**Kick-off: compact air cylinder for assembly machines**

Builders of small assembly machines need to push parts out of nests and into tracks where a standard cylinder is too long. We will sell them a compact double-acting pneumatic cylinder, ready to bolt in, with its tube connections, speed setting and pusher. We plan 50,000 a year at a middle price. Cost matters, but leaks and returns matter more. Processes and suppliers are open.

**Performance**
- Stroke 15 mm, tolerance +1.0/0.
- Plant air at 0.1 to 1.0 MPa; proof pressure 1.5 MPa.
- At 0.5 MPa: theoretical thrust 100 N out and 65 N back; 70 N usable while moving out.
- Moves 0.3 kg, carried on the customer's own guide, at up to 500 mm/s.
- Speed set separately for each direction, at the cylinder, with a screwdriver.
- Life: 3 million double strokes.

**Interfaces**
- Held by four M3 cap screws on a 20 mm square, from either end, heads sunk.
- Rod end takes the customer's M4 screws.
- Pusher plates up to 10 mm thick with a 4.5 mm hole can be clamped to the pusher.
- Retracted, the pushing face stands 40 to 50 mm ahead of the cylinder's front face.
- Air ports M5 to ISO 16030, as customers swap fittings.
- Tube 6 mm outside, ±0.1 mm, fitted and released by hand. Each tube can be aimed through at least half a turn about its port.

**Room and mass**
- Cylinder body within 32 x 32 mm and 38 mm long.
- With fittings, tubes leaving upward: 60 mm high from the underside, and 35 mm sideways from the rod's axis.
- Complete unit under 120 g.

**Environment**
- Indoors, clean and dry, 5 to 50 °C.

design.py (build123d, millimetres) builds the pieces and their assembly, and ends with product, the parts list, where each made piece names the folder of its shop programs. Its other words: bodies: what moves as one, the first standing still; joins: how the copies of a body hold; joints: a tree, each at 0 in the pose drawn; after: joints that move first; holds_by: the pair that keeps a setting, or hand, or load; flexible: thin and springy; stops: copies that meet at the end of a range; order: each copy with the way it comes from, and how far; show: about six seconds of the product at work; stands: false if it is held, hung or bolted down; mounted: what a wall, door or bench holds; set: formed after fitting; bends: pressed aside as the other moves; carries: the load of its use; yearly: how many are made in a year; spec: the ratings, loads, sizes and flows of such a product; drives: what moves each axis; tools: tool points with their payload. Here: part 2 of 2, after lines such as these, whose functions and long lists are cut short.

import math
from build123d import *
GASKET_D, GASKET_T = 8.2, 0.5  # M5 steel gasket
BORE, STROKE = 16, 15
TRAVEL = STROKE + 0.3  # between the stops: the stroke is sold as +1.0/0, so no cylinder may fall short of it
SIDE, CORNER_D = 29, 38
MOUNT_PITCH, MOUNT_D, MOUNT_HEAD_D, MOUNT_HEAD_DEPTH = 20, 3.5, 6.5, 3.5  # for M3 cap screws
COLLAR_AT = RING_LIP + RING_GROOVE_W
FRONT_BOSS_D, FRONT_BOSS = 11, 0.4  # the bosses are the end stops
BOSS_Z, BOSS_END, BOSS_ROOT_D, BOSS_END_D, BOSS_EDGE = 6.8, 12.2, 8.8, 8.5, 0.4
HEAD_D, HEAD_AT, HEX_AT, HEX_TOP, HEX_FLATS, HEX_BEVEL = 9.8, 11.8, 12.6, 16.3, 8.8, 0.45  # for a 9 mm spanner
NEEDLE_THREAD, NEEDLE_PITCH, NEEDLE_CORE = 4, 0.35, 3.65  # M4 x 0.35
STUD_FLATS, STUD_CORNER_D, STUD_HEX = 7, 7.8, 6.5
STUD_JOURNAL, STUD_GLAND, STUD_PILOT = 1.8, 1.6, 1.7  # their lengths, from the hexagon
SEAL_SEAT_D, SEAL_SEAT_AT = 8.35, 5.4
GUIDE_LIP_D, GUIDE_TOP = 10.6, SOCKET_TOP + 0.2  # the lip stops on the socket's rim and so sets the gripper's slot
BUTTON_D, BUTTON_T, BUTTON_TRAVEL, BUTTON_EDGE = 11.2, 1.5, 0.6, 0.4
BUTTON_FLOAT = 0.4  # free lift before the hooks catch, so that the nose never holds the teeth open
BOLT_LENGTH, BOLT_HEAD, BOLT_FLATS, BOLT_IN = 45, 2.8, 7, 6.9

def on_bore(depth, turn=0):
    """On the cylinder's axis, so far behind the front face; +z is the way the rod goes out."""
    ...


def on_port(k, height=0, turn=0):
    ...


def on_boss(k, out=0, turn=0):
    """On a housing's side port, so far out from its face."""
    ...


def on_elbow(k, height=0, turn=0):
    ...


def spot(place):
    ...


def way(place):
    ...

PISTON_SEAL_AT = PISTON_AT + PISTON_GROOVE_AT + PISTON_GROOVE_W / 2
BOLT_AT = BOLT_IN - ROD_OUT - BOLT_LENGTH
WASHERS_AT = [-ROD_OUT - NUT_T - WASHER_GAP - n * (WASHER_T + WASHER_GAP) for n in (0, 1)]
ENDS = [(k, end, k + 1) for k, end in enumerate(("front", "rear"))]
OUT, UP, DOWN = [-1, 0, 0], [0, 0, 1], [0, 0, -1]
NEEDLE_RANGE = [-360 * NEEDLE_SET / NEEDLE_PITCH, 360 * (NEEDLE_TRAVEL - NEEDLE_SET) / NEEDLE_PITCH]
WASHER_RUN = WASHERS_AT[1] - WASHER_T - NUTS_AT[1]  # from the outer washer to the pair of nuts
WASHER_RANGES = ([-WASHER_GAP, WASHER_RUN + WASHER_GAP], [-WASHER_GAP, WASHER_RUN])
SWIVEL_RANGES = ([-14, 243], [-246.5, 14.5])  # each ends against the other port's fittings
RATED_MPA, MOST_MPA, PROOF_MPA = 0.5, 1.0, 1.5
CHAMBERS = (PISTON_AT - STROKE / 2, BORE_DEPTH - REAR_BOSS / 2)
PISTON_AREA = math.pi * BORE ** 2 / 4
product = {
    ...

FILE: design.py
    "joints": [
        {"name": "stroke", "type": "slide", "on": "frame", "moves": "piston seal", "at": spot(on_bore(COLLAR_AT)), "axis": OUT, "range": [0, TRAVEL]},
        {"name": "rod spin", "type": "hinge", "on": "piston seal", "moves": "rod", "at": spot(on_bore(PISTON_SEAL_AT)), "axis": OUT, "holds_by": ["Piston seal-1", "Piston-1"]},  # nothing keys the rod
        # Both washers are free between the nuts until a bracket is fitted; they can also spin and tilt
        {"name": "inner washer", "type": "slide", "on": "rod", "moves": "inner washer", "at": spot(on_bore(WASHERS_AT[0])), "axis": OUT, "range": WASHER_RANGES[0],
         "after": {"outer washer": WASHER_RUN}},
        {"name": "outer washer", "type": "slide", "on": "rod", "moves": "outer washer", "at": spot(on_bore(WASHERS_AT[1])), "axis": OUT, "range": WASHER_RANGES[1]},
        *[{"name": f"{end} needle", "type": "screw", "on": "frame", "moves": f"{end} needle", "at": spot(on_port(k, HEX_AT)), "axis": UP, "pitch": NEEDLE_PITCH,
           "range": NEEDLE_RANGE, "holds_by": [f"Needle O-ring-{n}", f"Stem-{n}"]} for k, end, n in ENDS],
        *[{"name": f"{end} swivel", "type": "hinge", "on": "frame", "moves": f"{end} housing", "at": spot(on_port(k, BOSS_Z)), "axis": UP,
           "range": SWIVEL_RANGES[k], "holds_by": [f"Housing O-ring-{n}", f"Housing-{n}"]} for k, end, n in ENDS],
        *[{"name": f"{end} elbow", "type": "hinge", "on": f"{end} housing", "moves": f"{end} elbow", "at": spot(on_boss(k, GASKET_T + STUD_HEX + STUD_JOURNAL)), "axis": way(on_boss(k)),
           "after": {f"{end} swivel": (45, -45)[k]}, "holds_by": [f"Stud O-ring-{n}", f"Elbow body-{n}"]} for k, end, n in ENDS],
        *[{"name": f"{end} release", "type": "slide", "on": f"{end} elbow", "moves": f"{end} button", "at": spot(on_elbow(k, GUIDE_TOP)), "axis": way(on_elbow(k)),
           "range": [-BUTTON_TRAVEL, BUTTON_FLOAT], "holds_by": "hand"} for k, end, n in ENDS],  # it lies on the gripper's teeth, which push it back, and is also free to spin
    ],
    "bends": [[f"Gripper-{n}", f"Button-{n}"] for k, end, n in ENDS],  # the teeth open from 5.7 to 6.2 by rolling their rim 11 degrees; the nose gives the rest
    "stops": [
        {"joint": "stroke", "at": 0, "between": ["Piston-1", "Body-1"]},
        {"joint": "stroke", "at": TRAVEL, "between": ["Piston-1", "Collar-1"]},
        {"joint": "front swivel", "at": SWIVEL_RANGES[0][0], "between": ["Elbow body-1", "Elbow body-2"]},
        {"joint": "front swivel", "at": SWIVEL_RANGES[0][1], "between": ["Elbow body-1", "Stem-2"]},
        {"joint": "rear swivel", "at": SWIVEL_RANGES[1][0], "between": ["Elbow body-2", "Stem-1"]},
        {"joint": "rear swivel", "at": SWIVEL_RANGES[1][1], "between": ["Elbow body-2", "Elbow body-1"]},
        *[{"joint": "inner washer", "at": at, "between": ["Washer-1", other]} for at, other in zip(WASHER_RANGES[0], ("Nut-1", "Washer-2"))],
        *[{"joint": "outer washer", "at": at, "between": ["Washer-2", other]} for at, other in zip(WASHER_RANGES[1], ("Washer-1", "Nut-3"))],
        *[{"joint": f"{end} needle", "at": at, "between": [f"Needle-{n}", f"Stem-{n}"]} for k, end, n in ENDS for at in NEEDLE_RANGE],
        *[{"joint": f"{end} release", "at": at, "between": [f"Button-{n}", f"Guide-{n}"]} for k, end, n in ENDS for at in (-BUTTON_TRAVEL, BUTTON_FLOAT)],
    ],
    # Supply: air at 0.1 to 1.0 MPa from a five-port valve outside, through two 6 mm tubes. The rear port extends the rod, the front one retracts it;
    # each controller lets air in past its cup and meters it out past its needle. There are no electrics.
    # The ratings are those of extending, at 0.5 and 1.0 MPa; retracting gives 76 and 151 N.
    "drives": [{"joint": "stroke", "by": ["Body-1", "Piston seal-1"], "rated": round(RATED_MPA * PISTON_AREA), "peak": round(MOST_MPA * PISTON_AREA), "speed": 500, "brake": False}],
    # The payload is pushed along a guide of its own, as the rod's bearing is short. With the rod's 21 g, the metal stops (0.038 J) take it at 480 mm/s; the needles are set to 350.
    "tools": [{"on": "Bolt-1", "at": spot(on_bore(BOLT_AT - BOLT_HEAD)), "payload_kg": 0.3}],
    "carries": [{"on": ["Bolt-1"], "newtons": round(RATED_MPA * PISTON_AREA), "way": [1, 0, 0]}],
    "order": [  # threaded pieces are screwed along the ways given; the rod's tail is riveted once the piston is on, each crown rolled once its needle is in, each stud flared once its elbow is on
        {"group": "piston rod", "steps": [{"put": ["Piston-1"]}, {"put": ["Rod-1"], "from": OUT, "travel": 12}, {"put": ["Piston seal-1"], "from": [1, 0, 0], "travel": 10}]},
        {"group": "collar", "steps": [{"put": ["Collar-1"]}, {"put": ["Rod seal-1"], "from": [1, 0, 0], "travel": 10}, {"put": ["Tube gasket-1"], "from": [1, 0, 0], "travel": 10}]},
        {"put": ["Body-1"]},
        {"put": ["@piston rod"], "from": OUT, "travel": 35},
        {"put": ["@collar"], "from": OUT, "travel": 15},
        {"put": ["Retaining ring-1"], "from": OUT, "travel": 10},
        *[step for k, end, n in ENDS for step in (
            {"group": f"{end} needle", "steps": [{"put": [f"Needle-{n}"]}, {"put": [f"Needle O-ring-{n}"], "from": DOWN, "travel": 8}]},
            {"group": f"{end} seat", "steps": [{"put": [f"Seat ring-{n}"]}, {"put": [f"Housing O-ring-{n + 2}"], "from": UP, "travel": 5}]},
            {"group": f"{end} controller", "steps": [
                {"put": [f"Stem-{n}"]},
                {"put": [f"@{end} needle"], "from": UP, "travel": 15},
                {"put": [f"Housing O-ring-{n}"], "from": DOWN, "travel": 16},
                {"put": [f"Check cup-{n}"], "from": DOWN, "travel": 12},
                {"put": [f"Housing-{n}"], "from": DOWN, "travel": 18},
                {"put": [f"@{end} seat"], "from": DOWN, "travel": 10},
                {"put": [f"Gasket ring-{n}", f"Gasket lip-{n}"], "from": DOWN, "travel": 6}]},
            {"put": [f"@{end} controller"], "from": UP, "travel": 10})],
        *[step for k, end, n in ENDS for step in (
            {"group": f"{end} stud", "steps": [
                {"put": [f"Stud-{n}"]},
                {"put": [f"Stud O-ring-{n}"], "from": way(on_boss(k)), "travel": 5},
                {"put": [f"Gasket ring-{n + 2}", f"Gasket lip-{n + 2}"], "from": [-v for v in way(on_boss(k))], "travel": 6}]},
            {"group": f"{end} fitting", "steps": [
                {"put": [f"Elbow body-{n}"]},
                *[{"put": [f"{piece}-{n}"], "from": way(on_elbow(k)), "travel": 12} for piece in ("Tube seal", "Back ring", "Gripper", "Guide", "Button")],
                {"put": [f"@{end} stud"], "from": [-v for v in way(on_boss(k))], "travel": 8}]},
            {"put": [f"@{end} fitting"], "from": way(on_boss(k)), "travel": 10})],
        {"group": "pusher", "steps": [{"put": ["Bolt-1"]}, *[{"put": [copy], "from": [1, 0, 0], "travel": 35} for copy in ("Nut-2", "Nut-3", "Washer-2", "Washer-1", "Nut-1")]]},
        {"put": ["@pusher"], "from": OUT, "travel": 12},
    ],
    "show": [
        {"move": {"stroke": TRAVEL}, "seconds": 0.45},
        {"move": {"stroke": 0}, "seconds": 0.55},
        {"move": {"front swivel": 35, "rear swivel": -35, "front elbow": -40, "rear elbow": 40, "rod spin": 90, "front release": -BUTTON_TRAVEL, "rear release": -BUTTON_TRAVEL},
         "seconds": 0.9},
        {"move": {"front needle": -720, "rear needle": -720, "front release": 0, "rear release": 0}, "seconds": 0.8},
        {"move": {"stroke": TRAVEL}, "seconds": 1.25, "steady": True},
        {"move": {"stroke": 0}, "seconds": 1.65, "steady": True},
        {"move": {"front swivel": 0, "rear swivel": 0, "front elbow": 0, "rear elbow": 0, "rod spin": 0, "front needle": 0, "rear needle": 0}, "seconds": 0.9},
    ],
    "stands": False,
    "mounted": ["Body-1"],
    "spec": {
        "grams": 98,  # 60 for the bare cylinder; the fittings and the bolt are estimated
        "mates": [["Body-1", f"holes {MOUNT_PITCH}"], ["Body-1", "M5"], ["Rod-1", "M4"]],
        "work": [{"drive": "stroke", "by": "fluid", "out": "stroke", "travel": STROKE, "newtons": 0.7 * RATED_MPA * PISTON_AREA, "rated": RATED_MPA * PISTON_AREA}],
        "loads": [{"in": "Body-1", "bar": 10 * PROOF_MPA}, {"on": "Bolt-1", "newtons": MOST_MPA * PISTON_AREA, "way": [1, 0, 0], "at": spot(on_bore(BOLT_AT - BOLT_HEAD))}],
        # The exhaust of each chamber, which its needle shuts; supply goes the other way, past the cup, whatever the needle does
        "flows": [{"of": "air", "bar": 10 * MOST_MPA, "in": [CHAMBERS[k], 0, SIDE / 2 + (BORE + FRONT_BOSS_D) / 4], "out": spot(on_elbow(k, SEAL_SEAT_AT)), "bore": 0.8,
                   "open": {f"{end} needle": NEEDLE_RANGE[1]}, "shut": {f"{end} needle": NEEDLE_RANGE[0]}} for k, end, n in ENDS],
    },
}
